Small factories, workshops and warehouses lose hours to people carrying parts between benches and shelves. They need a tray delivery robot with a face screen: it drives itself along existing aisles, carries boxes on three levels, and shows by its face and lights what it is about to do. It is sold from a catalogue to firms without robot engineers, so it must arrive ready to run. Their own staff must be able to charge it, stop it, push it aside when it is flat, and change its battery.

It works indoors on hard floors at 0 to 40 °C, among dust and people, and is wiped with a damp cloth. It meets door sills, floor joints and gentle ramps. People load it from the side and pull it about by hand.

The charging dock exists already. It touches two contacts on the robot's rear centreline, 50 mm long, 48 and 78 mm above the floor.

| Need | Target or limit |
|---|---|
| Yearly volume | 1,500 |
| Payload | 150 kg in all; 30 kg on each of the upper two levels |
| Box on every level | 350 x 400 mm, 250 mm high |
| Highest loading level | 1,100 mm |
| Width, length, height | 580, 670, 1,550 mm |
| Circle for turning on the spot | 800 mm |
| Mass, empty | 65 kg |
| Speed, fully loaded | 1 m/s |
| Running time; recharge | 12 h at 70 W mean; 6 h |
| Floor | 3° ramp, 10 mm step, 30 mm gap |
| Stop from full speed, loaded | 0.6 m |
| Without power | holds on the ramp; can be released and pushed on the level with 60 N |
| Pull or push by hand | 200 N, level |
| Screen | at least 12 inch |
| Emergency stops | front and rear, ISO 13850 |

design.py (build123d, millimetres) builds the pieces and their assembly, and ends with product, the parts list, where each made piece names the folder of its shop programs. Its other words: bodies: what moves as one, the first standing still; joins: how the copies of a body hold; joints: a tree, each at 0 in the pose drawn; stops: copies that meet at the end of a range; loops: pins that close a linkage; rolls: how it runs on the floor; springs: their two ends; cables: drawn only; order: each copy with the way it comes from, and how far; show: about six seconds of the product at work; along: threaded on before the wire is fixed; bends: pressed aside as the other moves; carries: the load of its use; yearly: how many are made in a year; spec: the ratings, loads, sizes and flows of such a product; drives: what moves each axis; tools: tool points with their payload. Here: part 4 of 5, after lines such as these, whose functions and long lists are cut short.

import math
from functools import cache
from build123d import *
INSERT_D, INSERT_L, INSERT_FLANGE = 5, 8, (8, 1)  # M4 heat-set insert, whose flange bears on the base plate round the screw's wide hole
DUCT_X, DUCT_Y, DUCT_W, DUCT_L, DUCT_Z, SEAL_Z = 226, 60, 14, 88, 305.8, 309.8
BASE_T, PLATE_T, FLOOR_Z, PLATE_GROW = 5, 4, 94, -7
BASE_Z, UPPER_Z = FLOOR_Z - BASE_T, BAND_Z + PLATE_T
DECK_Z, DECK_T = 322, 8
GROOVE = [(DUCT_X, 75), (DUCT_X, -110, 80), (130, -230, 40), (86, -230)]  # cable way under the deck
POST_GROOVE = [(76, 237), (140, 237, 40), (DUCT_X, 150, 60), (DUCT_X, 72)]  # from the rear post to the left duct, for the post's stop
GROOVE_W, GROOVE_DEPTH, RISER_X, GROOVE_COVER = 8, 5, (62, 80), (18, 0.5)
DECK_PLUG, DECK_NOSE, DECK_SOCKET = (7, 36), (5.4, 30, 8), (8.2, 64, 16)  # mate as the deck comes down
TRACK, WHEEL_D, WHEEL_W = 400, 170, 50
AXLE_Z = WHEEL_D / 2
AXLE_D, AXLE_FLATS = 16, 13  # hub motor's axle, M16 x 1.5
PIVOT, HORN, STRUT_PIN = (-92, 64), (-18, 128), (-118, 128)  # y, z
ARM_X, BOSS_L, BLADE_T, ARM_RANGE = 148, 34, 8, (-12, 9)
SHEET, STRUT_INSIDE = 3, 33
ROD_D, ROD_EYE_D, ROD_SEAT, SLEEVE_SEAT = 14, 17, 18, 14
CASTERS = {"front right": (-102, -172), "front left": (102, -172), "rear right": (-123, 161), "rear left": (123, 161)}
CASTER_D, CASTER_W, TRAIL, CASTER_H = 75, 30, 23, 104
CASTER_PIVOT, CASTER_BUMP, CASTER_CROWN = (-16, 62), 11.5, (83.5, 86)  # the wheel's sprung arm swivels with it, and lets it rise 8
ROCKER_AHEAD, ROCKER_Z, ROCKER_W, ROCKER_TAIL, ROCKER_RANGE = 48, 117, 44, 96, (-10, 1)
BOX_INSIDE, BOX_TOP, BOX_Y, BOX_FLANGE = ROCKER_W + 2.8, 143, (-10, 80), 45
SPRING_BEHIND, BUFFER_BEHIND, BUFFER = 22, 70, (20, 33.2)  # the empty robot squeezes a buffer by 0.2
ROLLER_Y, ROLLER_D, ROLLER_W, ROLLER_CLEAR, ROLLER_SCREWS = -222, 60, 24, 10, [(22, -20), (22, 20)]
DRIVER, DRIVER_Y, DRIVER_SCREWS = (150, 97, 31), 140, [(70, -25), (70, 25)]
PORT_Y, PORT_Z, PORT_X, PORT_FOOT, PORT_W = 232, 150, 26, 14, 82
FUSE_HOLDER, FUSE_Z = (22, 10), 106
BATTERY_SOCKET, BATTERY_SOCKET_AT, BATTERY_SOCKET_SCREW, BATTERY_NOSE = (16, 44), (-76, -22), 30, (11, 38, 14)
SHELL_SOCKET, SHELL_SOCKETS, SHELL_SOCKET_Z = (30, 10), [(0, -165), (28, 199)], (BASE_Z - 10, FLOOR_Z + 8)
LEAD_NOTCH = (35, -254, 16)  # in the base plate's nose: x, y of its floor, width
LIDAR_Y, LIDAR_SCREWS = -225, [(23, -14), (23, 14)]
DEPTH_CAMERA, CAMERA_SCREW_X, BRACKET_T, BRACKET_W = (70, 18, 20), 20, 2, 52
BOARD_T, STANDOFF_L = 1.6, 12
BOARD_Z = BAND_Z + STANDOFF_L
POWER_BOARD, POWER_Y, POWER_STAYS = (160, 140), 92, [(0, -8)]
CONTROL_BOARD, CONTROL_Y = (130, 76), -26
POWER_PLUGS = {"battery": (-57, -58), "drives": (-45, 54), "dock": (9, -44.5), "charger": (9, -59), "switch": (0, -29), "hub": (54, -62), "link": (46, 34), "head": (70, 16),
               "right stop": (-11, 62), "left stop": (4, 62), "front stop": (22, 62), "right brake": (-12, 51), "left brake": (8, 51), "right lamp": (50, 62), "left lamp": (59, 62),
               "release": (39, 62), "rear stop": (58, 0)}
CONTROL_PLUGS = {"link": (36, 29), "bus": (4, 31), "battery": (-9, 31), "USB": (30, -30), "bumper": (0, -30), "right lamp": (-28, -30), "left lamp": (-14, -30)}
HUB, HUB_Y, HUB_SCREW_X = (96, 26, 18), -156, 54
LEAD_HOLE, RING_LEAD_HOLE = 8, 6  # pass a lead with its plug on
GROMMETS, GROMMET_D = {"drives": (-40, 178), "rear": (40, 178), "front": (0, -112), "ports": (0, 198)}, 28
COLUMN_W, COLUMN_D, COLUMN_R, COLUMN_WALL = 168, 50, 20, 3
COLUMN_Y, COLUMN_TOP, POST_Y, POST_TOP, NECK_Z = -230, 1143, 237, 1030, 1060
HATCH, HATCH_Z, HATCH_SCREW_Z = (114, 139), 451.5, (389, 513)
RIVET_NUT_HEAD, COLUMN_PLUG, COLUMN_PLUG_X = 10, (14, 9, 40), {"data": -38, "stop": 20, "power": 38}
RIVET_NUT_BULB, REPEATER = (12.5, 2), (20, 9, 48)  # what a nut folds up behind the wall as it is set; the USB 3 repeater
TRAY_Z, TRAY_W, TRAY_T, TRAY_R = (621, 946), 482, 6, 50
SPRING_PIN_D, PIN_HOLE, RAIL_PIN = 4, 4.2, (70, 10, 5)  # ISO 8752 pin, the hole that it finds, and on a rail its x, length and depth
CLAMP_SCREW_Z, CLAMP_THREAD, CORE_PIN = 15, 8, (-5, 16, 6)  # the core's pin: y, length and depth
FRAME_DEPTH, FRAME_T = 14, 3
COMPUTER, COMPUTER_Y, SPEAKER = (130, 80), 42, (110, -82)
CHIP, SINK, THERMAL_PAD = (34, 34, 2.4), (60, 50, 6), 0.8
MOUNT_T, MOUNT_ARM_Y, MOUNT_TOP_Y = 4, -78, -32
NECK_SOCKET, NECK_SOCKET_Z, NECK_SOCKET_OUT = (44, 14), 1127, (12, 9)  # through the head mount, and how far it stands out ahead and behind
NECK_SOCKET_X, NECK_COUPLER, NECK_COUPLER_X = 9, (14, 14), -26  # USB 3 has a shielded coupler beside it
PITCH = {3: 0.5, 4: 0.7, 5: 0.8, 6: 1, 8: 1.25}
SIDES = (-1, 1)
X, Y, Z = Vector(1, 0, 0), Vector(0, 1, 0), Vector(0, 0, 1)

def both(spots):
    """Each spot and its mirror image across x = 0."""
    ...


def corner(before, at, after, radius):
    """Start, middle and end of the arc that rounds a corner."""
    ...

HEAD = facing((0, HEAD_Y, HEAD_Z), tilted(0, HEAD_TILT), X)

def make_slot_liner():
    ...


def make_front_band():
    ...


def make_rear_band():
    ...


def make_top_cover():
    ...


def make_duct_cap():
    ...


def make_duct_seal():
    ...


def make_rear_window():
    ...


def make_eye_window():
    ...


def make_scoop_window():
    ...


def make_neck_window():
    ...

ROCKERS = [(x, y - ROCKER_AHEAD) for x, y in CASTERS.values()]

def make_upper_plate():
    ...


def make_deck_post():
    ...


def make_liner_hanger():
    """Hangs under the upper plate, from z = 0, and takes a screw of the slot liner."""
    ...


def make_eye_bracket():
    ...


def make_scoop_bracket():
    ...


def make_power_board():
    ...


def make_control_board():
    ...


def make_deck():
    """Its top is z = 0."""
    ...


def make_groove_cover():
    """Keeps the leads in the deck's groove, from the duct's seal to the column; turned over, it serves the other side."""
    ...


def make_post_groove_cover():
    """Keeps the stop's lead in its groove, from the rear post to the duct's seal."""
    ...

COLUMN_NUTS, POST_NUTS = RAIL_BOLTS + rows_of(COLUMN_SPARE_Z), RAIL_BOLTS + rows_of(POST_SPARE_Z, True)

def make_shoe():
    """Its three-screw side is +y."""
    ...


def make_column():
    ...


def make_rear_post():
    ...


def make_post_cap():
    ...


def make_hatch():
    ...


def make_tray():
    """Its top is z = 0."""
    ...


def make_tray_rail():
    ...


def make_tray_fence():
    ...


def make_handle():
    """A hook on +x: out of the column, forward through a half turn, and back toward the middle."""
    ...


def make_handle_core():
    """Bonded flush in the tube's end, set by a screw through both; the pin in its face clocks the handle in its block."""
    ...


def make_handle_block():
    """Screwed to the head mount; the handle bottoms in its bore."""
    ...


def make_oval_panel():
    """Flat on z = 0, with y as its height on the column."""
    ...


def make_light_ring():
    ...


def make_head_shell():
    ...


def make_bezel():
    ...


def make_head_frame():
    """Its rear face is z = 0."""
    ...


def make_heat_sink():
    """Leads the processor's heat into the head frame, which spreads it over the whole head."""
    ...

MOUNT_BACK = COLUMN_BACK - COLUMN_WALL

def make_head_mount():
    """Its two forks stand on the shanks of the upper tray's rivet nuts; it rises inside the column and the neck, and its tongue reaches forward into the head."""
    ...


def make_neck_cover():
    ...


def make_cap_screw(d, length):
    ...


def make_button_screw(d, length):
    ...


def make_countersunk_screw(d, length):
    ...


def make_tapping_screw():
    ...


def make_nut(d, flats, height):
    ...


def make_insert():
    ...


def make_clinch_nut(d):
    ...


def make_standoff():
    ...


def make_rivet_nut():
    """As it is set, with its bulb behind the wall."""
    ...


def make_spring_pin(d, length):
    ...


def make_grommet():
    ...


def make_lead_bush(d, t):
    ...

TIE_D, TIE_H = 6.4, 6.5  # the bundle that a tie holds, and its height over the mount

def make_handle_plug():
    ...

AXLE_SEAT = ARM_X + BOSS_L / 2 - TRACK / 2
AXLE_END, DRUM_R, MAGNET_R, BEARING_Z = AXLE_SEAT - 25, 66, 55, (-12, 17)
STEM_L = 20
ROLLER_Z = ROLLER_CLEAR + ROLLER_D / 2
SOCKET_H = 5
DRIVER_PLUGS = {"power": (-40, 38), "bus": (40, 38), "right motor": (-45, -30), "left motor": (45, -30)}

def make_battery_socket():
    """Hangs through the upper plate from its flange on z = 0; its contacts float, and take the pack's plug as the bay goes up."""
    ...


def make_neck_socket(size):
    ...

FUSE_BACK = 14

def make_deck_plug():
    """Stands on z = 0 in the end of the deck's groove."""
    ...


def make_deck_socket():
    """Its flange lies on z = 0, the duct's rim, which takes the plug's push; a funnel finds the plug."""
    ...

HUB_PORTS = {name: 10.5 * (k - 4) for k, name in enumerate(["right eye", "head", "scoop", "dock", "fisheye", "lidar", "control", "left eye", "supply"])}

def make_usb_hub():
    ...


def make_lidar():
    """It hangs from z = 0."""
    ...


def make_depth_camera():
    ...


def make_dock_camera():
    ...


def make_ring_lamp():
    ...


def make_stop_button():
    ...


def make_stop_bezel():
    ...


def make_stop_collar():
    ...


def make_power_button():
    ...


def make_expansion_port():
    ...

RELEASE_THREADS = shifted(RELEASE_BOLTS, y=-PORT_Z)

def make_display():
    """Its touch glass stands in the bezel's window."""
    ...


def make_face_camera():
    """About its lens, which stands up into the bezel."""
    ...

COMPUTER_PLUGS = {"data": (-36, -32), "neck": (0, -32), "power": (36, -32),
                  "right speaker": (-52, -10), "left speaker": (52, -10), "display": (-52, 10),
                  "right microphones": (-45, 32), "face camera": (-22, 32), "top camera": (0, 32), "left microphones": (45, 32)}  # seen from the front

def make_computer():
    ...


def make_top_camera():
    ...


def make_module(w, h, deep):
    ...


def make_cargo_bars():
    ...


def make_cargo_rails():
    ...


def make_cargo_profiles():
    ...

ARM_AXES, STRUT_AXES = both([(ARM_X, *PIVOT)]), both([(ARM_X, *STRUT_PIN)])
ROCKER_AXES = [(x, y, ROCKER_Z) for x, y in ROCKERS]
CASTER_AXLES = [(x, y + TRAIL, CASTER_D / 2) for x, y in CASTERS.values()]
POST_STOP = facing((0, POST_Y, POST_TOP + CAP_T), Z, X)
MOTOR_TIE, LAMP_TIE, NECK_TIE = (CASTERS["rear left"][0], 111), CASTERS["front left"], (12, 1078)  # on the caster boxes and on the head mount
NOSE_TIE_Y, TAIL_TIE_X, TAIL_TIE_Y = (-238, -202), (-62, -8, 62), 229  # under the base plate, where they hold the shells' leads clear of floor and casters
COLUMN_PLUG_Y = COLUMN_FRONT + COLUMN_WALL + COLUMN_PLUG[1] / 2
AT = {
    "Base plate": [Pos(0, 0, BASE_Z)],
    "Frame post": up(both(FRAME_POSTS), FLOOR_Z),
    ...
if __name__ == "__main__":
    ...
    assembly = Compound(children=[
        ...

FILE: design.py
        *[at * make_insert() for at in AT["Shell insert"]],  # Shell insert
        *[at * make_button_screw(4, 12) for at in AT["Shell screw"]],  # Shell screw
        *[at * make_slot_liner() for at in AT["Slot liner"]],  # Slot liner
        *[at * make_upper_plate() for at in AT["Upper plate"]],  # Upper plate
        *[at * make_standoff() for at in AT["Standoff"]],  # Standoff
        *[at * make_grommet() for at in AT["Grommet"]],  # Grommet
        *[at * make_battery_socket() for at in AT["Battery socket"]],  # Battery socket
        *[at * make_cap_screw(4, 6) for at in AT["Battery socket screw"]],  # Battery socket screw
        *[at * make_deck_post() for at in AT["Deck post"]],  # Deck post
        *[at * make_cap_screw(8, 20) for at in AT["Deck post screw"]],  # Deck post screw
        *[at * make_liner_hanger() for at in AT["Liner hanger"]],  # Liner hanger
        *[at * make_clinch_nut(4) for at in AT["Hanger nut"]],  # Hanger nut
        *[at * make_button_screw(4, 6) for at in AT["Hanger screw"]],  # Hanger screw
        *[at * make_lidar() for at in AT["Lidar"]],  # Lidar
        *[at * make_button_screw(3, 8) for at in AT["Lidar screw"]],  # Lidar screw
        *[at * make_cap_screw(8, 20) for at in AT["Post head screw"]],  # Post head screw
        *[at * make_button_screw(4, 8) for at in AT["Liner screw"]],  # Liner screw
        *[at * make_power_board() for at in AT["Power board"]],  # Power board
        *[at * make_control_board() for at in AT["Control board"]],  # Control board
        *[at * make_button_screw(3, 6) for at in AT["Board screw"]],  # Board screw
        *[at * make_usb_hub() for at in AT["USB hub"]],  # USB hub
        *[at * make_cap_screw(4, 6) for at in AT["Hub screw"]],  # Hub screw
        *[at * make_rear_band() for at in AT["Rear band"]],  # Rear band
        *[at * make_rear_window() for at in AT["Rear window"]],  # Rear window
        *[at * make_dock_camera() for at in AT["Dock camera"]],  # Dock camera
        *[at * make_stop_button() for at in AT["Stop button"]],  # Stop button
        *[at * make_stop_bezel() for at in AT["Stop bezel"]],  # Stop bezel
        *[at * make_nut(22, 25, 4) for at in AT["Stop nut"]],  # Stop nut
        *[at * make_front_band() for at in AT["Front band"]],  # Front band
        *[at * make_scoop_window() for at in AT["Scoop window"]],  # Scoop window
        *[at * make_cap_screw(4, 8) for at in AT["Band screw"]],  # Band screw
        *[at * make_tapping_screw() for at in AT["Seam screw"]],  # Seam screw
        *[at * make_eye_bracket() for at in AT["Eye bracket"]],  # Eye bracket
        *[at * make_scoop_bracket() for at in AT["Scoop bracket"]],  # Scoop bracket
        *[at * make_depth_camera() for at in AT["Depth camera"]],  # Depth camera
        *[at * make_button_screw(3, 6) for at in AT["Camera screw"]],  # Camera screw
        *[at * make_cap_screw(4, 6) for at in AT["Bracket screw"]],  # Bracket screw
        *[at * make_top_cover() for at in AT["Top cover"]],  # Top cover
        *[at * make_eye_window() for at in AT["Eye window"]],  # Eye window
        *[at * make_cap_screw(4, 8) for at in AT["Cover screw"]],  # Cover screw
        *[at * make_duct_cap() for at in AT["Duct cap"]],  # Duct cap
        *[at * make_duct_seal() for at in AT["Duct seal"]],  # Duct seal
        *[at * make_deck_socket() for at in AT["Deck socket"]],  # Deck socket
        *[at * make_deck_plug() for at in AT["Deck plug"]],  # Deck plug
        *[at * make_deck_socket() for at in AT["Data socket"]],  # Data socket
        *[at * make_deck_plug() for at in AT["Data plug"]],  # Data plug
        *[at * make_deck() for at in AT["Deck"]],  # Deck
        *[at * make_groove_cover() for at in AT["Groove cover"]],  # Groove cover
        *[at * make_post_groove_cover() for at in AT["Post groove cover"]],  # Post groove cover
        *[at * make_shoe() for at in AT["Shoe"]],  # Shoe
        *[at * make_cap_screw(6, 20) for at in AT["Shoe screw"]],  # Shoe screw
        *[at * make_countersunk_screw(8, 20) for at in AT["Deck screw"]],  # Deck screw
        *[at * make_column() for at in AT["Column"]],  # Column
        *[at * make_rear_post() for at in AT["Rear post"]],  # Rear post
        *[at * make_rivet_nut() for at in AT["Rivet nut"]],  # Rivet nut
        *[at * make_lead_bush(LEAD_HOLE, COLUMN_WALL) for at in AT["Ring lead bush"]],  # Ring lead bush
        *[at * make_module(*COLUMN_PLUG) for at in AT["Column plug"]],  # Column plug
        *[at * make_module(*REPEATER) for at in AT["USB repeater"]],  # USB repeater
        *[at * make_clinch_nut(4) for at in AT["Hatch nut"]],  # Hatch nut
        *[at * make_hatch() for at in AT["Hatch"]],  # Hatch
        *[at * make_button_screw(4, 6) for at in AT["Hatch screw"]],  # Hatch screw
        *[at * make_button_screw(6, 16) for at in AT["Foot screw"]],  # Foot screw
        *[at * make_post_cap() for at in AT["Post cap"]],  # Post cap
        *[at * make_handle_block() for at in AT["Handle block"]],  # Handle block
        *[at * make_head_mount() for at in AT["Head mount"]],  # Head mount
        *[at * make_countersunk_screw(4, 10) for at in AT["Block screw"]],  # Block screw
        *[at * make_neck_socket(NECK_SOCKET) for at in AT["Neck socket"]],  # Neck socket
        *[at * make_neck_socket(NECK_COUPLER) for at in AT["USB coupler"]],  # USB coupler
        *[at * make_handle() for at in AT["Handle"]],  # Handle
        *[at * make_handle_core() for at in AT["Handle core"]],  # Handle core
        *[at * make_spring_pin(SPRING_PIN_D, CORE_PIN[1]) for at in AT["Core pin"]],  # Core pin
        *[at * make_handle_plug() for at in AT["Handle plug"]],  # Handle plug
        *[at * make_button_screw(6, 30) for at in AT["Handle screw"]],  # Handle screw
        *[at * make_oval_panel() for at in AT["Oval panel"]],  # Oval panel
        *[at * make_stop_collar() for at in AT["Stop collar"]],  # Stop collar
        *[at * make_tapping_screw() for at in AT["Panel screw"]],  # Panel screw
        *[at * make_ring_lamp() for at in AT["Ring lamp"]],  # Ring lamp
        *[at * make_light_ring() for at in AT["Light ring"]],  # Light ring
        *[at * make_bezel() for at in AT["Bezel"]],  # Bezel
        *[at * make_display() for at in AT["Display"]],  # Display
        *[at * make_face_camera() for at in AT["Face camera"]],  # Face camera
        *[at * make_head_frame() for at in AT["Head frame"]],  # Head frame
        *[at * make_clinch_nut(4) for at in AT["Shell nut"]],  # Shell nut
        *[at * make_clinch_nut(5) for at in AT["Mount nut"]],  # Mount nut
        *[at * make_standoff() for at in AT["Computer standoff"]],  # Computer standoff
        *[at * make_tapping_screw() for at in AT["Bezel screw"]],  # Bezel screw
        *[at * make_computer() for at in AT["Computer"]],  # Computer
        *[at * make_button_screw(3, 6) for at in AT["Computer screw"]],  # Computer screw
        *[at * make_heat_sink() for at in AT["Heat sink"]],  # Heat sink
        *[at * make_module(*CHIP[:2], THERMAL_PAD) for at in AT["Thermal pad"]],  # Thermal pad
        *[at * make_module(44, 28, 12) for at in AT["Speaker"]],  # Speaker
        *[at * make_head_shell() for at in AT["Head shell"]],  # Head shell
        *[at * make_top_camera() for at in AT["Top camera"]],  # Top camera
        *[at * make_module(50, 10, 2) for at in AT["Microphones"]],  # Microphones
        *[at * make_cap_screw(4, 10) for at in AT["Head shell screw"]],  # Head shell screw
        *[at * make_cap_screw(5, 10) for at in AT["Mount screw"]],  # Mount screw
        *[at * make_neck_cover() for at in AT["Neck cover"]],  # Neck cover
        *[at * make_neck_window() for at in AT["Neck window"]],  # Neck window
        *[at * make_module(50, 26, 10) for at in AT["Load sensor"]],  # Load sensor
        *[at * make_power_button() for at in AT["Power button"]],  # Power button
        *[at * make_expansion_port() for at in AT["Expansion port"]],  # Expansion port
        *[at * make_nut(12, 14, 2) for at in AT["Neck nut"]],  # Neck nut
        *[at * make_button_screw(4, 8) for at in AT["Neck screw"]],  # Neck screw
        *[at * make_tray() for at in AT["Tray"]],  # Tray
        *[at * make_tray_rail() for at in AT["Tray rail"]],  # Tray rail
        *[at * make_spring_pin(SPRING_PIN_D, RAIL_PIN[1]) for at in AT["Rail pin"]],  # Rail pin
        *[at * make_tray_fence() for at in AT["Tray fence"]],  # Tray fence
        *[at * make_countersunk_screw(4, 16) for at in AT["Rail screw"]],  # Rail screw
        *[at * make_countersunk_screw(3, 12) for at in AT["Fence screw"]],  # Fence screw
        *[at * make_button_screw(6, 25) for at in AT["Tray screw"]],  # Tray screw
        *[at * make_cargo_bars() for at in AT["Cargo bars"]],  # Cargo bars
        *[at * make_cargo_profiles() for at in AT["Cargo profiles"]],  # Cargo profiles
        *[at * make_cargo_rails() for at in AT["Cargo rails"]],  # Cargo rails
    ])


# ---------------------------------------------------------------- the product
STEEL, BAR, PIN_STEEL, PLASTIC = "mild steel S235", "free-cutting steel 11SMnPb30", "steel C45", "PC-ABS"
STRONG_STEEL = "structural steel S355"
ALUMINIUM, EXTRUSION, SHEET_ALUMINIUM = "aluminium 6061-T6", "aluminium 6063-T6", "aluminium 5052-H32"
GREY, CHARCOAL, BLACK, GRAPHITE = "#85868c paint", "#3f3f41 plastic", "#232324 paint", "#343436 paint"
ZINC, BLACK_STEEL, SPRING_BLUE, GLOW, SMOKE = "zinc steel", "blackened steel", "#1aa7e0 paint", "#22d3fb plastic", "#141416 plastic"
HUB_MOTOR = "6.5-inch brushless hub motor 24 V 200 W, 8 N m rated, 24 N m peak, with Hall sensors, 1024-line encoder and spring-applied brake 10 N m 24 V with cable release"
CASTOR, ROLLER = "sprung swivel castor 75 x 30 with M12 x 20 stem, 80 kg, preload 140 N, 50 N/mm, 8 mm travel", "fixed castor 60 x 24"
HAND_RELEASE = "quarter-turn brake release for two Bowden cables, 6 mm pull, with detents and interlock switch 2 NC, 24 V 3 A"
STOP_SWITCH, TIE = "emergency stop switch 22 mm, latching, 2 NC, 24 V 3 A", "cable tie on a self-adhesive mount 12 x 12"
USB_3 = "USB 3, 5 Gbit/s, shielded, 90 ohm"


def made(folder, material, finish):
    return {"folder": folder, "material": material, "finish": finish}


def bought(name, grams, finish, material, *threads):
    return {"bought": name, "grams": grams, "finish": finish, "material": material, **({"threads": list(threads)} if threads else {})}


def thread(d, start, end, pitch=None, male=False, at=(0, 0)):
    return {"male": male, "d": d, "pitch": pitch or PITCH[d], "from": [*at, start], "to": [*at, end]}


def cargo(name):
    return {"bought": name, "finish": "#c9cbcb paint", "material": "aluminium", "prop": True}


PIECES = {
    "Base plate": made("base_plate", STRONG_STEEL, BLACK),
    "Frame post": made("frame_post", BAR, BLACK_STEEL),
    "Post foot screw": {"bought": "ISO4762 M8x20", "finish": BLACK_STEEL},
    "Arm fork": made("arm_fork", STRONG_STEEL, ZINC),
    "Fork dowel": bought("spring pin ISO 8752 6 x 10", 1.4, BLACK_STEEL, "steel"),
    "Strut bracket": made("strut_bracket", STRONG_STEEL, ZINC),
    "Fork screw": {"bought": "ISO4762 M6x20", "finish": BLACK_STEEL},
    "Fork nut": {"bought": "ISO7040 M6"},
    "Swing arm": made("swing_arm", STRONG_STEEL, ZINC),
    "Arm boss": made("arm_boss", STRONG_STEEL, ZINC),
    "Arm bush": bought("flanged wrapped bronze bush 12 x 14 x 10", 4, "brass", "phosphor bronze"),
    "Arm pin": made("arm_pin", PIN_STEEL, BLACK_STEEL),
    "Arm clip": {"bought": "DIN6799 9"},
    "Motor stator": bought(HUB_MOTOR, 1600, "steel", "steel", thread(AXLE_D, AXLE_SEAT, AXLE_END, 1.5, male=True)),
    "Motor encoder": bought(HUB_MOTOR, 20, "green plastic", "FR4"),
    "Motor brake": bought(HUB_MOTOR, 600, BLACK_STEEL, "steel"),
    "Motor bearing": bought(HUB_MOTOR, 65, "steel", "steel"),
    "Motor rotor": bought(HUB_MOTOR, 1000, "aluminium", "aluminium"),
    "Motor cover": bought(HUB_MOTOR, 150, "aluminium", "aluminium"),
    "Tyre": bought(HUB_MOTOR, 500, "black rubber", "rubber"),
    "Axle nut": {"bought": "ISO4035 M16x1.5"},
    "Axle lock nut": {"bought": "ISO4035 M16x1.5"},
    "Strut rod": made("strut_rod", "steel C45", "chrome"),
    "Strut spring": made("strut_spring", "spring steel", SPRING_BLUE),
    "Strut buffer": bought("polyurethane spring 22 x 13.5 x 44, 95 Shore A, 170 N/mm", 12, "#d9dde0 rubber", "rubber"),
    "Strut sleeve": made("strut_sleeve", "acetal (POM)", "black plastic"),
    "Strut pin": made("strut_pin", PIN_STEEL, BLACK_STEEL),
    "Strut clip": {"bought": "DIN6799 7"},
    "Horn cheek": made("horn_cheek", STRONG_STEEL, ZINC),
    "Horn pin": made("horn_pin", PIN_STEEL, BLACK_STEEL),
    "Horn clip": {"bought": "DIN6799 7"},
    "Caster box": made("caster_box", STRONG_STEEL, ZINC),
    "Caster rocker": made("caster_rocker", STEEL, ZINC),
    "Spring spigot": made("spring_spigot", BAR, ZINC),
    "Caster spring": made("caster_spring", "spring steel", SPRING_BLUE),
    "Buffer": bought("polyurethane buffer 20 x 33, 95 Shore A, 500 N/mm, with M6 stud", 20, "black rubber", "rubber", thread(6, 0, -12, male=True)),
    "Buffer nut": {"bought": "ISO7040 M6"},
    "Rocker bush": bought("flanged plain bush 8 x 10 x 4", 0.4, "#d8cf9a plastic", "acetal (POM)"),
    "Rocker pin": made("rocker_pin", PIN_STEEL, BLACK_STEEL),
    "Rocker clip": {"bought": "DIN6799 7"},
    "Caster stem": bought(CASTOR, 130, ZINC, "steel", thread(12, CASTER_H, CASTER_H + STEM_L, 1.75, male=True)),
    "Caster fork": bought(CASTOR, 200, ZINC, "steel"),
    "Caster arm": bought(CASTOR, 85, ZINC, "steel"),
    "Caster cushion": bought(CASTOR, 9, "#d9dde0 rubber", "rubber"),
    "Caster wheel": bought(CASTOR, 130, "black rubber", "polyurethane"),
    "Caster nut": {"bought": "ISO7040 M12"},
    "Box screw": {"bought": "ISO4762 M5x8", "finish": BLACK_STEEL},
    "Roller fork": bought(ROLLER, 170, ZINC, "steel"),
    "Roller wheel": bought(ROLLER, 65, "black rubber", "polyurethane"),
    "Roller screw": {"bought": "ISO4762 M5x8", "finish": BLACK_STEEL},
    "Battery bay": made("battery_bay", STEEL, BLACK),
    "Bay screw": {"bought": "ISO4762 M5x8", "finish": BLACK_STEEL},
    "Strap nut": {"bought": "CLINCH M5"},
    "Battery": bought("lithium battery pack 7S8P 25.2 V 40 Ah with protection board, thermistor, CAN and blind-mate plug", 5500, "#2d62b8 plastic", "ABS"),
    "Battery strap": made("battery_strap", STEEL, BLACK),
    "Battery pad": bought("self-adhesive foam pad 36 x 140 x 5", 4, "black rubber", "foam"),
    "Strap screw": {"bought": "ISO4762 M5x6", "finish": BLACK_STEEL},
    "Motor driver": bought("dual hub servo driver 24 V, 2 x 15 A, 30 A peak, CAN", 430, "black paint", "aluminium"),
    "Shell socket": bought("snap-in panel connector, four keyed sockets, 30 V 10 A", 6, "white plastic", "PA6"),
    "Lamp socket": bought("snap-in panel connector, one keyed socket, 30 V 3 A", 2, "white plastic", "PA6"),
    "Lead tie": bought(TIE, 0.6, "white plastic", "PA6"),
    "Plate tie": bought(TIE, 0.6, "white plastic", "PA6"),
    "Shell tie": bought(TIE, 0.6, "white plastic", "PA6"),
    "Driver screw": {"bought": "ISO4762 M4x8", "finish": BLACK_STEEL},
    "Port bracket": made("port_bracket", STEEL, BLACK),
    "Charge socket": bought("charging socket GX16, 30 V 10 A", 14, "chrome", "zinc", thread(16, 0, -10, 1, male=True)),
    "Socket nut": bought("panel nut M16 x 1", 3, "chrome", "brass", thread(16, 3, 0, 1)),
    "Main switch": {"bought": "SWITCH rocker", "finish": "black plastic"},
    "Release housing": bought(HAND_RELEASE, 70, ZINC, "zinc", *(thread(4, 0, -8, at=spot) for spot in RELEASE_THREADS)),
    "Release knob": bought(HAND_RELEASE, 10, "#c0281e paint", "zinc"),
    "Release screw": {"bought": "ISO7380 M4x8", "finish": BLACK_STEEL},
    "Fuse holder": bought("snap-in fuse holder with mini blade fuse 32 V 30 A", 9, "black plastic", "PA6"),
    "Port screw": {"bought": "ISO4762 M4x6", "finish": BLACK_STEEL},
    "Rear shell": made("rear_shell", PLASTIC, CHARCOAL),
    "Left rear light": made("left_rear_light", "PC", GLOW),
    "Right rear light": made("right_rear_light", "PC", GLOW),
    "Left rear lamp": bought("flexible LED strip 12 V 1.5 W, rear", 4, "white plastic", "polyurethane"),
    "Right rear lamp": bought("flexible LED strip 12 V 1.5 W, rear", 4, "white plastic", "polyurethane"),
    "Dock strip": made("dock_strip", "brass C260", "chrome"),
    "Port flap": made("port_flap", "TPE", CHARCOAL),
    "Service flap": made("service_flap", "TPE", CHARCOAL),
    "Front shell": made("front_shell", PLASTIC, GREY),
    "Fisheye window": made("fisheye_window", "acrylic", "#55565a plastic"),
    "Fisheye camera": bought("fisheye camera module, USB 5 V", 12, "black plastic", "ABS"),
    "Left side lamp": bought("flexible LED strip 5 V 1 W, side", 3, "white plastic", "polyurethane"),
    "Right side lamp": bought("flexible LED strip 5 V 1 W, side", 3, "white plastic", "polyurethane"),
    "Left side light": made("left_side_light", "PC", GLOW),
    "Right side light": made("right_side_light", "PC", GLOW),
    "Bumper switch": bought("safety edge switch strip 14 x 4, 24 V", 40, "yellow rubber", "rubber"),
    "Bumper": made("bumper", "rubber EPDM", "#2f2f30 rubber"),
    "Shell insert": bought("knurled flanged heat-set insert M4 x 8, 5.4 over the knurl, flange 8 x 1", 0.7, "brass", "brass", thread(4, 0, -INSERT_L)),
    "Shell screw": {"bought": "ISO7380 M4x12", "finish": BLACK_STEEL},
    "Slot liner": made("slot_liner", PLASTIC, "#66676c plastic"),
    "Upper plate": made("upper_plate", STEEL, BLACK),
    "Standoff": {"bought": "STANDOFF M3x12"},
    "Grommet": bought("rubber grommet 28 x 23", 3, "black rubber", "rubber"),
    "Battery socket": bought("floating blind-mate battery connector, 2 x 40 A and 3 signal contacts", 25, "black plastic", "PA6"),
    "Battery socket screw": {"bought": "ISO4762 M4x6", "finish": BLACK_STEEL},
    "Deck post": made("deck_post", BAR, BLACK_STEEL),
    "Deck post screw": {"bought": "ISO4762 M8x20", "finish": BLACK_STEEL},
    "Liner hanger": made("liner_hanger", STEEL, BLACK),
    "Hanger nut": {"bought": "CLINCH M4"},
    "Hanger screw": {"bought": "ISO7380 M4x6", "finish": BLACK_STEEL},
    "Lidar": bought("lidar 240 degrees, USB 5 V 2 W", 130, "#232326 plastic", "PC", *(thread(3, 0, -4, at=spot) for spot in both(LIDAR_SCREWS))),
    "Lidar screw": {"bought": "ISO7380 M3x8", "finish": BLACK_STEEL},
    "Post head screw": {"bought": "ISO4762 M8x20", "finish": BLACK_STEEL},
    "Liner screw": {"bought": "ISO7380 M4x8", "finish": BLACK_STEEL},
    "Power board": made("power_board", "FR4", "green"),
    "Control board": made("control_board", "FR4", "green"),
    "Board screw": {"bought": "ISO7380 M3x6", "finish": BLACK_STEEL},
    "USB hub": bought("USB 3 hub, seven ports, 5 V", 90, "black paint", "aluminium"),
    "Hub screw": {"bought": "ISO4762 M4x6", "finish": BLACK_STEEL},
    "Rear band": made("rear_band", PLASTIC, GREY),
    "Rear window": made("rear_window", "PC", SMOKE),
    "Dock camera": bought("infrared docking camera module, USB 5 V", 15, "black plastic", "ABS"),
    "Stop button": bought(STOP_SWITCH, 30, "#e8404a plastic", "PA6", thread(22, 0, -14, 1.5, male=True)),
    "Stop bezel": bought(STOP_SWITCH, 8, "chrome", "zinc"),
    "Stop nut": bought("panel nut M22 x 1.5", 2, "black plastic", "PA6", thread(22, 4, 0, 1.5)),
    "Front band": made("front_band", PLASTIC, GREY),
    "Scoop window": made("scoop_window", "acrylic", SMOKE),
    "Band screw": {"bought": "ISO4762 M4x8", "finish": BLACK_STEEL},
    "Seam screw": {"bought": "TAPPING 2.9x9.5", "finish": BLACK_STEEL},
    "Eye bracket": made("eye_bracket", STEEL, BLACK),
    "Scoop bracket": made("scoop_bracket", STEEL, BLACK),
    "Depth camera": bought("depth camera, USB 5 V 2 W", 60, "#3a3a3c paint", "aluminium", *(thread(3, 6, 0, at=spot) for spot in both([(CAMERA_SCREW_X, 0)]))),
    "Camera screw": {"bought": "ISO7380 M3x6", "finish": BLACK_STEEL},
    "Bracket screw": {"bought": "ISO4762 M4x6", "finish": BLACK_STEEL},
    "Top cover": made("top_cover", PLASTIC, "#262628 plastic"),
    "Eye window": made("eye_window", "acrylic", SMOKE),
    "Cover screw": {"bought": "ISO4762 M4x8", "finish": BLACK_STEEL},
    "Duct cap": made("duct_cap", PLASTIC, "#262628 plastic"),
    "Duct seal": made("duct_seal", "foam", "black rubber"),
    "Deck socket": bought("floating blind-mate connector, flanged socket, 12 contacts 30 V 5 A", 8, "black plastic", "PA6"),
    "Deck plug": bought("blind-mate connector, plug, 12 contacts 30 V 5 A", 6, "black plastic", "PA6"),
    "Data socket": bought(f"floating blind-mate connector, flanged socket, {USB_3}", 10, "blue plastic", "PA6"),
    "Data plug": bought(f"blind-mate connector, plug, {USB_3}", 7, "blue plastic", "PA6"),
    "Deck": made("deck", ALUMINIUM, GRAPHITE),
    "Groove cover": made("groove_cover", SHEET_ALUMINIUM, BLACK),
    "Post groove cover": made("post_groove_cover", SHEET_ALUMINIUM, BLACK),
    "Shoe": made("shoe", EXTRUSION, "aluminium"),
    "Shoe screw": {"bought": "ISO4762 M6x20", "finish": BLACK_STEEL},
    "Deck screw": {"bought": "ISO10642 M8x20", "finish": BLACK_STEEL},
    "Column": made("column", EXTRUSION, GREY),
    "Rear post": made("rear_post", EXTRUSION, GREY),
    "Rivet nut": {**bought("rivet nut M6, small countersunk head", 4, BLACK_STEEL, "steel", thread(6, 0, -14)), "set": True},
    "Ring lead bush": bought("ribbed push-in cable bush 8 mm", 0.2, "black plastic", "PA6"),
    "Column plug": bought("keyed in-line connector pair on a self-adhesive clip, 30 V 5 A", 6, "white plastic", "PA6"),
    "USB repeater": bought(f"in-line repeater on a self-adhesive clip, 5 V 0.4 W from the bus, {USB_3}", 12, "black plastic", "ABS"),
    "Hatch nut": {"bought": "CLINCH M4"},
    "Hatch": made("hatch", SHEET_ALUMINIUM, GREY),
    "Hatch screw": {"bought": "ISO7380 M4x6", "finish": BLACK_STEEL},
    "Foot screw": {"bought": "ISO7380 M6x16", "finish": BLACK_STEEL},
    "Post cap": made("post_cap", PLASTIC, CHARCOAL),
    "Handle block": made("handle_block", ALUMINIUM, "aluminium"),
    "Head mount": made("head_mount", STRONG_STEEL, ZINC),
    "Block screw": {"bought": "ISO10642 M4x10", "finish": BLACK_STEEL},
    "Neck socket": bought("snap-in panel connector, nine keyed sockets, 30 V 5 A", 13, "white plastic", "PA6"),
    "USB coupler": bought(f"snap-in panel coupler, {USB_3}", 6, "blue plastic", "PA6"),
    "Handle": made("handle", EXTRUSION, "#6d6e73 paint"),
    "Handle core": made("handle_core", ALUMINIUM, "aluminium"),
    "Core pin": bought("spring pin ISO 8752 4 x 16", 1, BLACK_STEEL, "steel"),
    "Handle plug": bought("ribbed plug for tube 23 x 2", 2, "#6d6e73 plastic", "HDPE"),
    "Handle screw": {"bought": "ISO7380 M6x30", "finish": BLACK_STEEL},
    "Oval panel": made("oval_panel", PLASTIC, GREY),
    "Stop collar": bought("emergency stop legend plate 44 x 22", 2, "#e8a317 plastic", "PC"),
    "Panel screw": {"bought": "TAPPING 2.9x9.5", "finish": BLACK_STEEL},
    "Ring lamp": bought("flexible LED ring 12 V 3 W", 8, "white plastic", "polyurethane"),
    "Light ring": made("light_ring", "acrylic", GLOW),
    "Bezel": made("bezel", PLASTIC, "#2a2a2b plastic"),
    "Display": bought("14-inch 1080p LCD panel with capacitive touch glass, eDP, 12 V 6 W", 560, "#34354b plastic", "glass"),
    "Face camera": bought("camera module with light sensor, USB 5 V", 5, "#4a4a50 plastic", "ABS"),
    "Head frame": made("head_frame", ALUMINIUM, "black anodised aluminium"),
    "Shell nut": {"bought": "CLINCH M4"},
    "Mount nut": {"bought": "CLINCH M5"},
    "Computer standoff": {"bought": "STANDOFF M3x12"},
    "Bezel screw": {"bought": "TAPPING 2.9x9.5", "finish": BLACK_STEEL},
    "Computer": bought("8-core computer module with 4G and Wi-Fi, 12 V 8 W", 95, "green plastic", "FR4"),
    "Computer screw": {"bought": "ISO7380 M3x6", "finish": BLACK_STEEL},
    "Heat sink": made("heat_sink", EXTRUSION, "aluminium"),
    "Thermal pad": bought("thermal gap pad 34 x 34 x 0.8, 5 W/mK", 3, "grey rubber", "silicone"),
    "Speaker": bought("box speaker 4 ohm 3 W", 25, "black plastic", "ABS"),
    "Head shell": made("head_shell", PLASTIC, "#5b5c61 paint"),
    "Top camera": bought("ceiling camera with fisheye lens, USB 5 V", 18, "#1d1d1f plastic", "ABS"),
    "Microphones": bought("three-microphone array 3.3 V", 3, "green plastic", "FR4"),
    "Head shell screw": {"bought": "ISO4762 M4x10", "finish": BLACK_STEEL},
    "Mount screw": {"bought": "ISO4762 M5x10", "finish": BLACK_STEEL},
    "Neck cover": made("neck_cover", PLASTIC, GREY),
    "Neck window": made("neck_window", "acrylic", SMOKE),
    "Load sensor": bought("infrared load height sensor 5 V", 14, "black plastic", "ABS"),
    "Power button": bought("push button switch 12 mm, 12 V", 9, "chrome", "stainless steel", thread(12, 0, -10, 0.75, male=True)),
    "Expansion port": bought("expansion socket M12 with dust cap, USB 5 V", 12, "#3a3a3c plastic", "PA6", thread(12, 0, -7.5, 0.75, male=True)),
    "Neck nut": bought("panel nut M12 x 0.75", 1, "chrome", "brass", thread(12, 2, 0, 0.75)),
    "Neck screw": {"bought": "ISO7380 M4x8", "finish": BLACK_STEEL},
    "Tray": made("tray", ALUMINIUM, GRAPHITE),
    "Tray rail": made("tray_rail", ALUMINIUM, GRAPHITE),
    "Rail pin": bought("spring pin ISO 8752 4 x 10", 0.6, BLACK_STEEL, "steel"),
    "Tray fence": made("tray_fence", ALUMINIUM, GRAPHITE),
    "Rail screw": {"bought": "ISO10642 M4x16", "finish": BLACK_STEEL},
    "Fence screw": {"bought": "ISO10642 M3x12", "finish": BLACK_STEEL},
    "Tray screw": {"bought": "ISO7380 M6x25", "finish": BLACK_STEEL},
    "Cargo bars": cargo("bundle of aluminium bars"),
    "Cargo profiles": cargo("bundle of aluminium profiles"),
    "Cargo rails": cargo("bundle of aluminium rails"),
}


def copies(name, *which):
    """The names of a piece's copies, or of those with these numbers from 0."""
    return [f"{name}-{k + 1}" for k in which or range(len(AT[name]))]


def share(names, k, of=2):
    """The copies that belong to the k-th of several like units."""
    return [copy for name in names for n in [len(AT[name]) // of] for copy in copies(name)[k * n:k * n + n]]

def put(names, way=Z, travel=150):
    names = [copy for name in ([names] if isinstance(names, str) else names) for copy in (copies(name) if name in AT else [name])]
    return {"put": names, "from": [round(v, 4) for v in way], "travel": travel}


def axis_of(copy):
    name, _, number = copy.rpartition("-")
    return AT[name][int(number) - 1].z_axis.direction


def fit(names, travel=25, sense=1):
    """Steps that bring copies in along their own z, those of one direction together."""
    ways = {}
    for copy in put(names)["put"]:
        ways.setdefault(tuple(round(sense * v, 4) + 0 for v in axis_of(copy)), []).append(copy)
    return [put(some, way, travel) for way, some in ways.items()]


def group(name, first, *steps):
    return {"group": name, "steps": [{"put": put(first)["put"]}, *steps]}


def joined(names, onto, kind):
    return [[copy, f"{onto}-1", kind] for copy in put(names)["put"]]


MOTOR_PARTS = ["Motor stator", "Motor encoder", "Motor brake", "Motor bearing", "Motor rotor", "Motor cover", "Tyre"]
CASTOR_PARTS = ["Caster stem", "Caster fork", "Caster cushion", "Caster arm", "Caster wheel"]
BODIES, JOINTS, STOPS, LOOPS, SPRINGS, BENDS, JOINS, DRIVES = {"frame": ["Base plate-1"]}, [], [], [], [], [], [], []
ORDER = [{"put": ["Base plate-1"]}, put("Frame post"), *fit("Post foot screw"), put("Fork dowel"), put("Arm fork", -Z), put("Strut bracket"), *fit("Fork screw"), *fit("Fork nut")]

# Each strut has two springs. The coil (3.6 N/mm, 75 N) keeps its wheel on the floor through 19 mm of droop, with 97 N under the empty robot, which so stands firmly on its casters.
# The polyurethane spring inside it (170 N/mm) just touches then, and takes the wheel's share of the payload: 150 kg settle the body by 4 mm, and each wheel carries 455 N, or 435 N with the casters swung round.
# A 10 mm sill takes 20 N m from rest, and is crossed forward at 0.5 m/s. The robot runs at 1 m/s at most, on ramps of 3 degrees within the motors' rating; loaded, its brakes stop it in 1 s and 0.45 m, and hold it on 5 degrees.
# Down ramps the control board holds the robot to 0.7 m/s, from which the brakes stop it in 0.40 m.
# The control board holds backing to 0.3 m/s: the lidar is blind to the rear, and braking that way presses the wheels down and rocks the robot back, where it has no roller.
for k, (hand, side) in enumerate(zip(("right", "left"), SIDES)):
    arm, tyre, sleeve, strut = f"{hand} arm", f"{hand} wheel", f"{hand} strut sleeve", f"{hand} strut rod"
    n, x, out = k + 1, side * ARM_X, X * side
    BODIES[arm] = share(["Swing arm", "Arm boss", "Arm bush", "Motor stator", "Motor encoder", "Motor brake", "Axle nut", "Axle lock nut", "Horn cheek", "Horn pin", "Horn clip"], k)
    BODIES[tyre] = share(["Motor rotor", "Motor cover", "Motor bearing", "Tyre"], k)
    BODIES[sleeve], BODIES[strut] = share(["Strut sleeve", "Strut spring"], k), share(["Strut rod", "Strut buffer"], k)
    JOINTS += [{"name": arm, "type": "hinge", "on": "frame", "moves": arm, "at": ARM_AXES[k], "axis": X, "range": ARM_RANGE, "holds_by": "load"},
               {"name": tyre, "type": "hinge", "on": arm, "moves": tyre, "at": [side * TRACK / 2, 0, AXLE_Z], "axis": X},
               {"name": sleeve, "type": "hinge", "on": "frame", "moves": sleeve, "at": STRUT_AXES[k], "axis": X},
               {"name": strut, "type": "slide", "on": sleeve, "moves": strut, "at": [x, *HORN], "axis": Y}]
    LOOPS += [{"between": [strut, arm], "at": [x, *HORN], "axis": X}]
    STOPS += [{"joint": arm, "at": end, "between": [f"Strut rod-{n}", f"Strut pin-{n}"]} for end in ARM_RANGE]
    SPRINGS += [{"copy": f"Strut spring-{n}", "from": [strut, [x, HORN[0] - ROD_SEAT, HORN[1]]], "to": [sleeve, [x, STRUT_PIN[0] + SLEEVE_SEAT, STRUT_PIN[1]]]}]
    BENDS += [[f"Strut buffer-{n}", f"Strut sleeve-{n}"]]
    JOINS += [*([f"{piece}-{n}", f"Swing arm-{n}", "weld"] for piece in ("Arm boss", "Horn cheek")), [f"Strut buffer-{n}", f"Strut rod-{n}", "press"], *([bush, f"Arm boss-{n}", "press"] for bush in share(["Arm bush"], k))]
    DRIVES += [{"joint": tyre, "by": [f"Motor stator-{n}", f"Motor rotor-{n}"], "rated": 8, "peak": 24, "speed": 675, "brake": True}]
    ORDER += [group(arm, f"Swing arm-{n}", put([f"Arm boss-{n}", f"Horn cheek-{n}"], -out, 20), *fit(share(["Arm bush"], k), 15),
                    put(share(MOTOR_PARTS, k), out, 40), *fit(f"Axle nut-{n}", 20), *fit(f"Axle lock nut-{n}", 20)),
              put(f"@{arm}", -Z, 200), put(f"Arm pin-{n}", -out, 60), put(share(["Arm clip"], k), -Z, 20),
              group(strut, f"Strut rod-{n}", put(f"Strut buffer-{n}", -Y, 120), put(f"Strut spring-{n}", -Y, 120), put(f"Strut sleeve-{n}", -Y, 80)),
              put(f"@{strut}"), put(f"Strut pin-{n}", out, 50), put(share(["Strut clip"], k), Z, 20), put(f"Horn pin-{n}", -out, 40), put(share(["Horn clip"], k), Z, 20)]

# Each rocker stands on a stiff buffer, and its coil presses it 11 mm down into a dip. The load is sprung in the caster itself, whose arm swivels with the wheel, so that it gives alike whichever way it points:
# it rests on its stop under the empty robot (70 to 130 N), and rises 2 to 4 of its 8 mm under the full load. The drive wheels so keep their load in reverse.
for k, (place, (x, y)) in enumerate(CASTERS.items()):
    rocker, swivel, arm, tyre, n = f"{place} rocker", f"{place} swivel", f"{place} caster arm", f"{place} caster", k + 1
    low, high = copies("Spring spigot", k, k + 4)
    seat = ROCKERS[k][1] + SPRING_BEHIND
    BODIES[rocker] = [*share(["Caster rocker", "Rocker bush", "Caster stem", "Caster nut"], k, 4), low]
    BODIES[swivel], BODIES[arm], BODIES[tyre] = share(["Caster fork", "Caster cushion"], k, 4), [f"Caster arm-{n}"], [f"Caster wheel-{n}"]
    JOINTS += [{"name": rocker, "type": "hinge", "on": "frame", "moves": rocker, "at": ROCKER_AXES[k], "axis": X, "range": ROCKER_RANGE, "holds_by": "load"},
               {"name": swivel, "type": "hinge", "on": rocker, "moves": swivel, "at": [x, y, CASTER_H], "axis": Z},
               {"name": arm, "type": "hinge", "on": swivel, "moves": arm, "at": [x, y + CASTER_PIVOT[0], CASTER_PIVOT[1]], "axis": X, "range": (0, CASTER_BUMP), "holds_by": "load"},
               {"name": tyre, "type": "hinge", "on": arm, "moves": tyre, "at": CASTER_AXLES[k], "axis": X}]
    STOPS += [{"joint": arm, "at": end, "between": [f"Caster arm-{n}", f"Caster fork-{n}"]} for end in (0, CASTER_BUMP)]
    STOPS += [{"joint": rocker, "at": end, "between": [f"Caster rocker-{n}", other]} for end, other in zip(ROCKER_RANGE, ("Base plate-1", f"Caster box-{n}"))]
    BENDS += [[f"Buffer-{n}", f"Caster rocker-{n}"], [f"Caster cushion-{n}", f"Caster arm-{n}"]]
    SPRINGS += [{"copy": f"Caster spring-{n}", "from": [rocker, [x, seat, CASTER_H + SHEET]], "to": ["frame", [x, seat, BOX_TOP - SHEET]]}]
    JOINS += [[low, f"Caster rocker-{n}", "press"], [high, f"Caster box-{n}", "press"], *([bush, f"Caster rocker-{n}", "press"] for bush in share(["Rocker bush"], k, 4))]
    ORDER += [group(f"{place} box", f"Caster box-{n}", put(high, -Z, 50), put(f"Buffer-{n}", -Z, 50), put(f"Buffer nut-{n}")),
              group(rocker, f"Caster rocker-{n}", *fit(share(["Rocker bush"], k, 4), 10), put(low), put(share(CASTOR_PARTS, k, 4), -Z, 30),
                    put(f"Caster nut-{n}"), put(f"Caster spring-{n}"), put(f"@{place} box"), put(f"Rocker pin-{n}", X, 70), put(share(["Rocker clip"], k, 4), Z, 20)),
              {"put": [f"@{rocker}"], "path": [[0, 0, 14], [0, -19.5, 0], [0, 0, 15], [0, -8, 7], [0, 0, 110]]}]

JOINTS += [{"name": "roller", "type": "hinge", "on": "frame", "moves": "roller", "at": [0, ROLLER_Y, ROLLER_Z], "axis": X}]
BODIES["roller"] = ["Roller wheel-1"]

# A quarter turn of the knob behind the port flap (0.7 N m) lifts both brakes by their cables, with no current: a stopped, switched-off or flat robot is then wheeled away with 40 N under its full load.
# The knob stays in its detent, and holds both channels of the stop loop open, so that the robot cannot drive without its brakes.
JOINTS += [{"name": "brake release", "type": "hinge", "on": "frame", "moves": "brake release", "at": [0, PORT_Y, PORT_Z], "axis": Y, "range": (0, 90), "holds_by": ["Release housing-1", "Release knob-1"]}]
BODIES["brake release"] = ["Release knob-1"]
FRONT_INSERTS, REAR_INSERTS = (share(["Shell insert"], k) for k in (0, 1))

ORDER += [
    *fit("Box screw"), *fit(["Shell socket", "Lamp socket"]), put(["Roller fork", "Roller wheel"], -Z), *fit("Roller screw"),
    put("Motor driver"), *fit("Driver screw"), *fit(share(["Lead tie"], 0, 3) + share(["Lead tie"], 1, 3)), *fit("Plate tie"),
    put("Port bracket"), *fit("Port screw"), *fit("Charge socket"), *fit("Socket nut", 20), *fit(["Main switch", "Fuse holder"]),
    put(["Release housing", "Release knob"], Z, 50), *fit("Release screw"),
    group("upper plate", "Upper plate", *fit("Standoff", 20, -1), put("Grommet", Z, 20), put("Battery socket", Z, 30), *fit("Battery socket screw"), put("Deck post"), *fit("Deck post screw"), put("Lidar", -Z, 30), *fit("Lidar screw"),
          *(step for n in (1, 2) for step in (group(f"hanger {n}", f"Liner hanger-{n}", *fit(f"Hanger nut-{n}", 8)), put(f"@hanger {n}", -Z, 30))), *fit("Hanger screw"),
          {"put": ["Slot liner-1"], "path": [[0, -3, 0], [0, 0, -60]]}, *fit("Liner screw", 15)),
    put("@upper plate"), *fit("Post head screw"),
    put(["Power board", "Control board"]), *fit("Board screw"),
    group("rear band", "Rear band", put("Rear window", Y, 20), put("Dock camera", -Y, 20), *fit(copies("Stop button", 0, 1) + copies("Stop bezel", 0, 1), 45), *fit(copies("Stop nut", 0, 1), 40)),
    put("@rear band"), group("front band", "Front band", put("Scoop window", -Y, 30)), put("@front band"), *fit("Band screw", 90), *fit("Seam screw", 15),
    *(step for k, bracket in enumerate([*copies("Eye bracket"), "Scoop bracket-1"])
      for step in (group(f"camera {k + 1}", bracket, *fit(copies("Depth camera", k)), *fit(share(["Camera screw"], k, 3), 8)),
                   {"put": [f"@camera {k + 1}"], "path": [[0, 12 * (k == 2), 4], [0, 0, 100]]})),
    *fit("Bracket screw", 10), put("USB hub"), *fit("Hub screw"),
    # The deck sockets' leads are long enough to be plugged with the top cover held above the posts; the deck's leads are laid into its open grooves, plugs on, before the covers.
    group("top cover", "Top cover", put("Eye window", -Y, 60), put(["Data socket", "Deck socket"], Z, 30), put("Duct cap"), put("Duct seal")), put("@top cover"), *fit("Cover screw", 90),
    group("deck", "Deck", put("Shoe"), *fit("Shoe screw"), put(["Data plug", "Deck plug"], -Z, 30), put(["Groove cover", "Post groove cover"], -Z, 20)), put("@deck"), *fit("Deck screw"),
    group("column", "Column", {"put": ["Ring lead bush-1"], "path": [[0, 12, 0], [-25, 0, 0], [0, 0, 250]]}, put(["Column plug", "USB repeater"], Y, 60),
          *fit(copies("Rivet nut")[:len(COLUMN_NUTS)]), *fit("Hatch nut", 10),
          group("mount", "Head mount", put("Handle block", -Y, 20), *fit("Block screw"), *fit(["Neck socket", "USB coupler"]), *fit(share(["Lead tie"], 2, 3), 12)), put("@mount", Z, 220),
          *(step for n, side in enumerate(SIDES, 1) for step in (
              group(f"core {n}", f"Handle core-{n}", *fit(f"Core pin-{n}", 10)),
              group(f"handle {n}", f"Handle-{n}", put(f"@core {n}", X * -side, 45), *fit(f"Handle plug-{n}", 15)), put(f"@handle {n}", X * side, 120))),
          *fit("Handle screw", 50),
          group("panel", "Oval panel", *fit("Stop collar-1"), *fit(["Stop button-3", "Stop bezel-3"], 45), *fit("Stop nut-3", 40)), put("@panel", -Y, 32), *fit("Panel screw"), *fit("Ring lamp"), *fit("Light ring")),
    put("@column"),
    group("rear post", "Rear post", *fit(copies("Rivet nut")[len(COLUMN_NUTS):])), put("@rear post"),
    # The stop's lead is drawn up through the post and plugged on before the cap is bonded.
    group("post cap", "Post cap", *fit("Stop collar-2"), *fit(["Stop button-4", "Stop bezel-4"], 45), *fit("Stop nut-4", 40)), put("@post cap", Z, 60),
    *fit("Foot screw"), put("Hatch", Y, 20), *fit("Hatch screw"),
    # The head's three leads are plugged on the computer before its shell closes, and into the neck socket and the USB coupler with the neck's four while the neck cover stands off.
    group("head frame", "Head frame", *fit(["Shell nut", "Mount nut"], 10), *fit("Computer standoff", 20, -1), *fit("Heat sink"), *fit("Thermal pad"), *fit("Computer"), *fit("Computer screw"), *fit("Speaker")),
    group("head shell", "Head shell", *fit("Top camera"), *fit("Microphones", 10)),
    group("head", "Bezel", *fit("Display", 30, -1), *fit("Face camera", 25, -1), put("@head frame", -HEAD.z_dir, 40), *fit("Bezel screw"),
          put("@head shell", -HEAD.z_dir, 60), *fit("Head shell screw", 50)),
    put("@head", HEAD.z_dir, 80), *fit("Mount screw", 50),
    group("neck", "Neck cover", put("Neck window", Y, 20), *fit("Load sensor", 60), *fit(["Power button", "Expansion port"]), *fit("Neck nut", 20)), put("@neck", Y, 100), *fit("Neck screw", 45),
    # The rails go on first, while the driver has room; each tray then rises onto their pins.
    *(step for k, rail in enumerate(copies("Tray rail")) for step in (group(f"rail {k + 1}", rail, *fit(f"Rail pin-{k + 1}", 10)), put(f"@rail {k + 1}", Y * -SIDES[k % 2], 30))),
    *fit("Tray screw", 30),
    *(step for k in range(len(TRAY_Z)) for step in (
        group(f"tray {k + 1}", f"Tray-{k + 1}", put(share(["Tray fence"], k), Z, 20), *fit(share(["Fence screw"], k))),
        {"put": [f"@tray {k + 1}"], "path": [[0, 0, -10], [450, 0, 0]]}, *fit(share(["Rail screw"], k)))),
    # The lower shells and the battery go on last and come off first, by screws from below; the shells' leads are tied up and plugged from below too, and the battery plugs itself in.
    group("rear shell", "Rear shell", *fit(REAR_INSERTS), put(["Left rear light", "Right rear light", "Dock strip", "Port flap", "Service flap"], Y, 40),
          put(["Left rear lamp", "Right rear lamp"], -Y, 20)),
    put("@rear shell", Y, 380),
    group("front shell", "Front shell", *fit(FRONT_INSERTS), *fit("Fisheye window"), *fit("Fisheye camera", 15, -1), *fit("Shell tie", 12), put("Left side lamp", X, 20), put("Right side lamp", -X, 20),
          put("Left side light", X, 20), put("Right side light", -X, 20), put("Bumper switch", -Y, 120), put("Bumper", -Y, 120)),
    put("@front shell", -Y, 300), *fit("Shell screw"),
    group("battery", "Battery bay", *fit("Strap nut", 10), put("Battery"), group("strap", "Battery strap", put("Battery pad", -Z, 110)), put("@strap"), *fit("Strap screw")),
    put("@battery", -Z, 200), *fit("Bay screw"),
    *({"put": [copy], "path": [[0, 0, 14], [450, 0, 0]]} for copy in put(["Cargo bars", "Cargo profiles", "Cargo rails"])["put"]),
]

# Lenses, windows, lamps, pads, covers of the cable grooves, small modules and the plugs in deck and column are bonded with acrylic tape, the heat sink with thermal adhesive, the handles' cores with epoxy,
# and the bumper, the dock strips and the caps of post and ducts with polyurethane adhesive. Screws in metal that have no lock nut are set with medium threadlocker.
# The machine screws of shells, liner, bands, top cover, head shell and neck cover go in dry, with a nylon patch, since liquid lock cracks their mouldings.
JOINS += [
    *joined(["Left rear light", "Right rear light", "Left rear lamp", "Right rear lamp", "Dock strip"], "Rear shell", "glue"), *joined(["Port flap", "Service flap"], "Rear shell", "snap"),
    *joined(FRONT_INSERTS, "Front shell", "press"), *joined(REAR_INSERTS, "Rear shell", "press"), *joined("Strap nut", "Battery bay", "press"), *joined("Battery pad", "Battery strap", "glue"),
    *([f"{piece}-{n}", f"{onto}-{n}", "press"] for piece, onto in (("Hanger nut", "Liner hanger"), ("Handle plug", "Handle")) for n in (1, 2)), *joined(["Groove cover", "Post groove cover"], "Deck", "glue"),
    *([tie, onto, "glue"] for tie, onto in zip(copies("Lead tie"), copies("Caster box") + ["Head mount-1"] * 2)), *joined("Plate tie", "Base plate", "glue"), *joined("Shell tie", "Front shell", "glue"),
    *joined(["Fisheye window", "Fisheye camera", "Left side lamp", "Right side lamp", "Left side light", "Right side light", "Bumper switch", "Bumper"], "Front shell", "glue"),
    *joined(["Rear window", "Dock camera"], "Rear band", "glue"), *joined("Scoop window", "Front band", "glue"), *joined(["Eye window", "Duct cap"], "Top cover", "glue"),
    *([f"Duct seal-{n}", f"Duct cap-{n}", "glue"] for n in (1, 2)), *joined("Standoff", "Upper plate", "press"), *joined(["Main switch", "Fuse holder"], "Port bracket", "snap"),
    *joined(["Shell socket", "Lamp socket"], "Base plate", "snap"), *joined(["Neck socket", "USB coupler"], "Head mount", "snap"),
    *joined(["Data plug", "Deck plug"], "Deck", "glue"), *joined(["Column plug", "USB repeater"], "Column", "glue"),
    *([f"{piece}-{n}", f"{onto}-{n}", kind] for piece, onto, kind in (("Handle core", "Handle", "glue"), ("Core pin", "Handle core", "press")) for n in (1, 2)),
    *([pin, rail, "press"] for pin, rail in zip(copies("Rail pin"), copies("Tray rail"))),
    *joined(copies("Rivet nut")[:len(COLUMN_NUTS)], "Column", "crimp"), *joined(copies("Rivet nut")[len(COLUMN_NUTS):], "Rear post", "crimp"),
    *joined(["Hatch nut", "Ring lead bush"], "Column", "press"), *joined("Fork dowel", "Base plate", "press"),
    *joined("Post cap", "Rear post", "glue"), *joined(["Ring lamp", "Light ring"], "Oval panel", "glue"),
    *joined(["Display", "Face camera"], "Bezel", "glue"), *joined(["Shell nut", "Mount nut", "Computer standoff"], "Head frame", "press"),
    *joined(["Speaker", "Heat sink"], "Head frame", "glue"), *joined("Thermal pad", "Heat sink", "glue"), *joined(["Top camera", "Microphones"], "Head shell", "glue"),
    *joined(["Neck window", "Load sensor"], "Neck cover", "glue"),
    ["Cargo bars-1", "Deck-1", "rests"], ["Cargo bars-2", "Tray-1", "rests"], ["Cargo profiles-1", "Tray-2", "rests"], ["Cargo rails-1", "Cargo profiles-1", "rests"],
]

# Supply rails
#   25.2 V, 30 A fuse   battery -> blind-mate socket -> main fuse behind the service flap -> power board J1
#   29.4 V, 8 A         the dock's strips (J3) and the charging socket (J4), each through a 12 A fuse and an ideal diode, so both are dead until a charger is on them.
#                       The control board reads both, and a charger on the socket locks K1 out
#   25.2 V, 2 x 12 A    relays K1 and K2 in series -> J2 -> motor driver. K1 closes first and charges the driver through a resistor; the control board reads the voltage
#                       behind each relay, and refuses to start with a welded one
#   25.2 V, 5 A fuse    main switch (J5) -> both converters, and the two channels of the stop loop, each through one contact of all four buttons (J6, J7, J8, J17) and of the brakes' hand release (J16).
#                       Channel A feeds K1's coil and the right brake (J14), channel B K2's coil and the left brake (J15): a button cuts the drives and drops the brakes
#                       at once, whatever the software does, as does any loss of power. The control board drops them too, on the bumper or by its watchdog, and after a stop
#                       it closes them only once that is confirmed on the screen. The brakes take 2 x 0.4 A to lift, and are held at half voltage
#   12 V, 3 A           converter U2 -> head (J9: computer, display, speakers, ring lamp) and rear lamps (J12, J13)
#   5 V, 3 A            converter U1 -> USB hub (J10: lidar and base cameras), control board (J11), which makes its own 3.3 V, dims the side lamps (its J5, J6, behind a 0.75 A resettable fuse)
#                       and drives the gates of the power board's switches with 5 V, through a buffer
#                       The power button (J8) starts both converters; the control board holds them on, and lets go to switch the robot off
# Drivers and inputs
#   hub motors          motor driver, 8 A rated and 24 A peak in the phases, limited to 12 A from the battery; one lead through each axle carries the phases, Hall sensors and encoder
#   motor driver        CAN from control board J2; the battery reports charge, current and temperature on the same bus (J7)
#   bumper switch       control board J4; the inertial sensor is on that board
#   lidar, three depth cameras, fisheye camera, dock camera, control board      USB hub, and from it one USB 3 link to the computer, in shielded 90 ohm leads:
#                       0.6 m to the blind-mate pair on the right duct, 0.5 m to the repeater behind the hatch, 0.7 m to the coupler in the neck, and 0.2 m into the head
#   touch display, speakers, microphones, face and top cameras      plugs on the computer
#   load sensor, ring lamp, expansion ports      neck socket, and from it one lead to the computer
# There is no fan: the processor's 8 W pass through pad and sink into the black head frame
def lead(d, finish, *corners, first="frame"):
    """A cable through corners, rounded at 3.2 diameters or at a fourth number; up to its first corner it may lie on a moving body."""
    at = [Vector(*tuple(point)[:3]) for point in corners]
    through = [[first, at[0], at[1] - at[0]]]
    for k, (a, b, c) in enumerate(zip(at, at[1:], at[2:])):
        u, v, radius = (b - a).normalized(), (c - b).normalized(), (*corners[k + 1], 3.2 * d)[3]
        start, _, end = corner(a, b, c, radius)
        through += [[first if k == 0 else "frame", start, u], [first if k == 0 else "frame", end, v]]
    through.append(["frame", at[-1], at[-1] - at[-2]])
    return {"d": d, "finish": finish, "through": [[body, [round(v, 2) + 0 for v in point], [round(v, 4) + 0 for v in way.normalized()]] for body, point, way in through]}


def onto(plug, z):
    """The last two corners of a lead that comes down on a plug from a height."""
    return (*plug[:2], z), plug


def off(plug, z):
    return onto(plug, z)[::-1]


def out_of(plane, x, back, length):
    """The first two corners of a lead that leaves the back of a unit."""
    return [plane.from_local_coords((x, 0, -back - more)) for more in (0, length)]


def on_power(name, dx=0):
    return POWER_PLUGS[name][0] + dx, POWER_PLUGS[name][1] + POWER_Y, BOARD_Z + BOARD_T


def on_control(name):
    return CONTROL_PLUGS[name][0], CONTROL_PLUGS[name][1] + CONTROL_Y, BOARD_Z + BOARD_T


def on_driver(name, dx=0):
    return DRIVER_PLUGS[name][0] + dx, DRIVER_PLUGS[name][1] + DRIVER_Y, FLOOR_Z + DRIVER[2] + SOCKET_H


def on_hub(name):
    return HUB_PORTS[name], HUB_Y, UPPER_Z + HUB[2] + SOCKET_H


def in_head(*points):
    return [HEAD.from_local_coords(point) for point in points]


def onto_computer(name):
    x, y = COMPUTER_PLUGS[name]
    return in_head((x, y + COMPUTER_Y, LOOM_Z), (x, y + COMPUTER_Y, -FRAME_DEPTH - STANDOFF_L - BOARD_T - SOCKET_H))


def rising(grommet, dx, dy, low, high):
    x, y = GROMMETS[grommet]
    return (x + dx, y + dy, low), (x + dx, y + dy, high)


def on_battery(dy):
    return BATTERY_SOCKET_AT[0], BATTERY_SOCKET_AT[1] + dy, UPPER_Z + SOCKET_H


def on_fuse(side):
    """The first two corners of a lead that leaves the fuse holder."""
    return [(4 * side, y, FUSE_Z) for y in (PORT_Y - FUSE_BACK, GROMMETS["ports"][1] + 5)]


def under_shell(socket, way, z=58):
    """The last corners of a lower shell's lead, which is plugged from below into one of a socket's four ways."""
    x, y = SHELL_SOCKETS[socket]
    return onto((x + 7.5 * (way - 1.5), y, SHELL_SOCKET_Z[0]), z)


def under_nose(side, way):
    """Back through the ties under the base plate's nose, between roller and caster, to the front socket."""
    return *((side * LEAD_NOTCH[0], y, TIED_Z) for y in (LEAD_NOTCH[1] - 6, NOSE_TIE_Y[1] + 14)), *under_shell(0, way, 62)


def over_shell(socket, way, z):
    x, y = SHELL_SOCKETS[socket]
    return off((x + 7.5 * (way - 1.5), y, SHELL_SOCKET_Z[1]), z)


def to_duct(side, dy, z):
    """A service loop under the top cover, and up to a deck socket."""
    y = GROOVE[0][1] + dy
    return (side * 95, -45, z, 30), (side * 175, -45, z, 30), (side * 190, y, z), *onto((side * DUCT_X, y, DUCT_Z - DECK_SOCKET[2]), z)


def under_deck(side, lane, name):
    """From a deck plug along a lane of the deck's groove, and up the column to a plug behind the hatch."""
    lying, (x0, _), (_, y1, r1), (x2, y2, r2) = DECK_Z - DECK_T + GROOVE_DEPTH / 2, *GROOVE[:3]
    x0, riser, plug = side * (x0 + lane), side * (RISER_X[0] + 6), on_column_plug(name, -1)
    return [(x0, DUCT_Y - DECK_PLUG[1] / 2 + abs(lane) / 3, lying), (x0, y1 - 0.35 * lane, lying, r1 + lane), (side * (x2 + 0.48 * lane), y2 - lane, lying, r2 + lane),
            (riser, y2 - lane, lying), (riser, y2 - lane, 392), *onto(plug, 412)]


def up_post():
    """From the left deck plug along the groove to the rear post, and up inside it to the stop."""
    lying, riser = DECK_Z - DECK_T + GROOVE_DEPTH / 2, RISER_X[0] + 6
    return [(DUCT_X, DUCT_Y + DECK_PLUG[1] / 2, lying), *((x, y, lying, r) for x, y, r in POST_GROOVE[2:0:-1]),
            (riser, POST_Y, lying), (riser, POST_Y, 900), *out_of(POST_STOP, 0, 33, 40)[::-1]]


def on_column_plug(name, end, dx=0):
    return COLUMN_PLUG_X[name] + dx, COLUMN_PLUG_Y, HATCH_Z + end * (REPEATER if name == "data" else COLUMN_PLUG)[2] / 2


def up_neck(x, to=None):
    """Between the handle blocks and behind the stop button, into the neck socket, or on sideways to the coupler."""
    y, z = MOUNT_BACK - MOUNT_T - TIE_H, NECK_SOCKET_Z - NECK_SOCKET[1] / 2
    return onto((x, y, z), 990) if to is None else ((x, y, 990), (x, y, NECK_TIE[1] + 10), *onto((to, y, z), z - 10))


def on_neck(name):
    return NECK_WAYS[name], MOUNT_BACK + NECK_SOCKET_OUT[1] / 2 + 1, NECK_SOCKET_Z + NECK_SOCKET[1] / 2
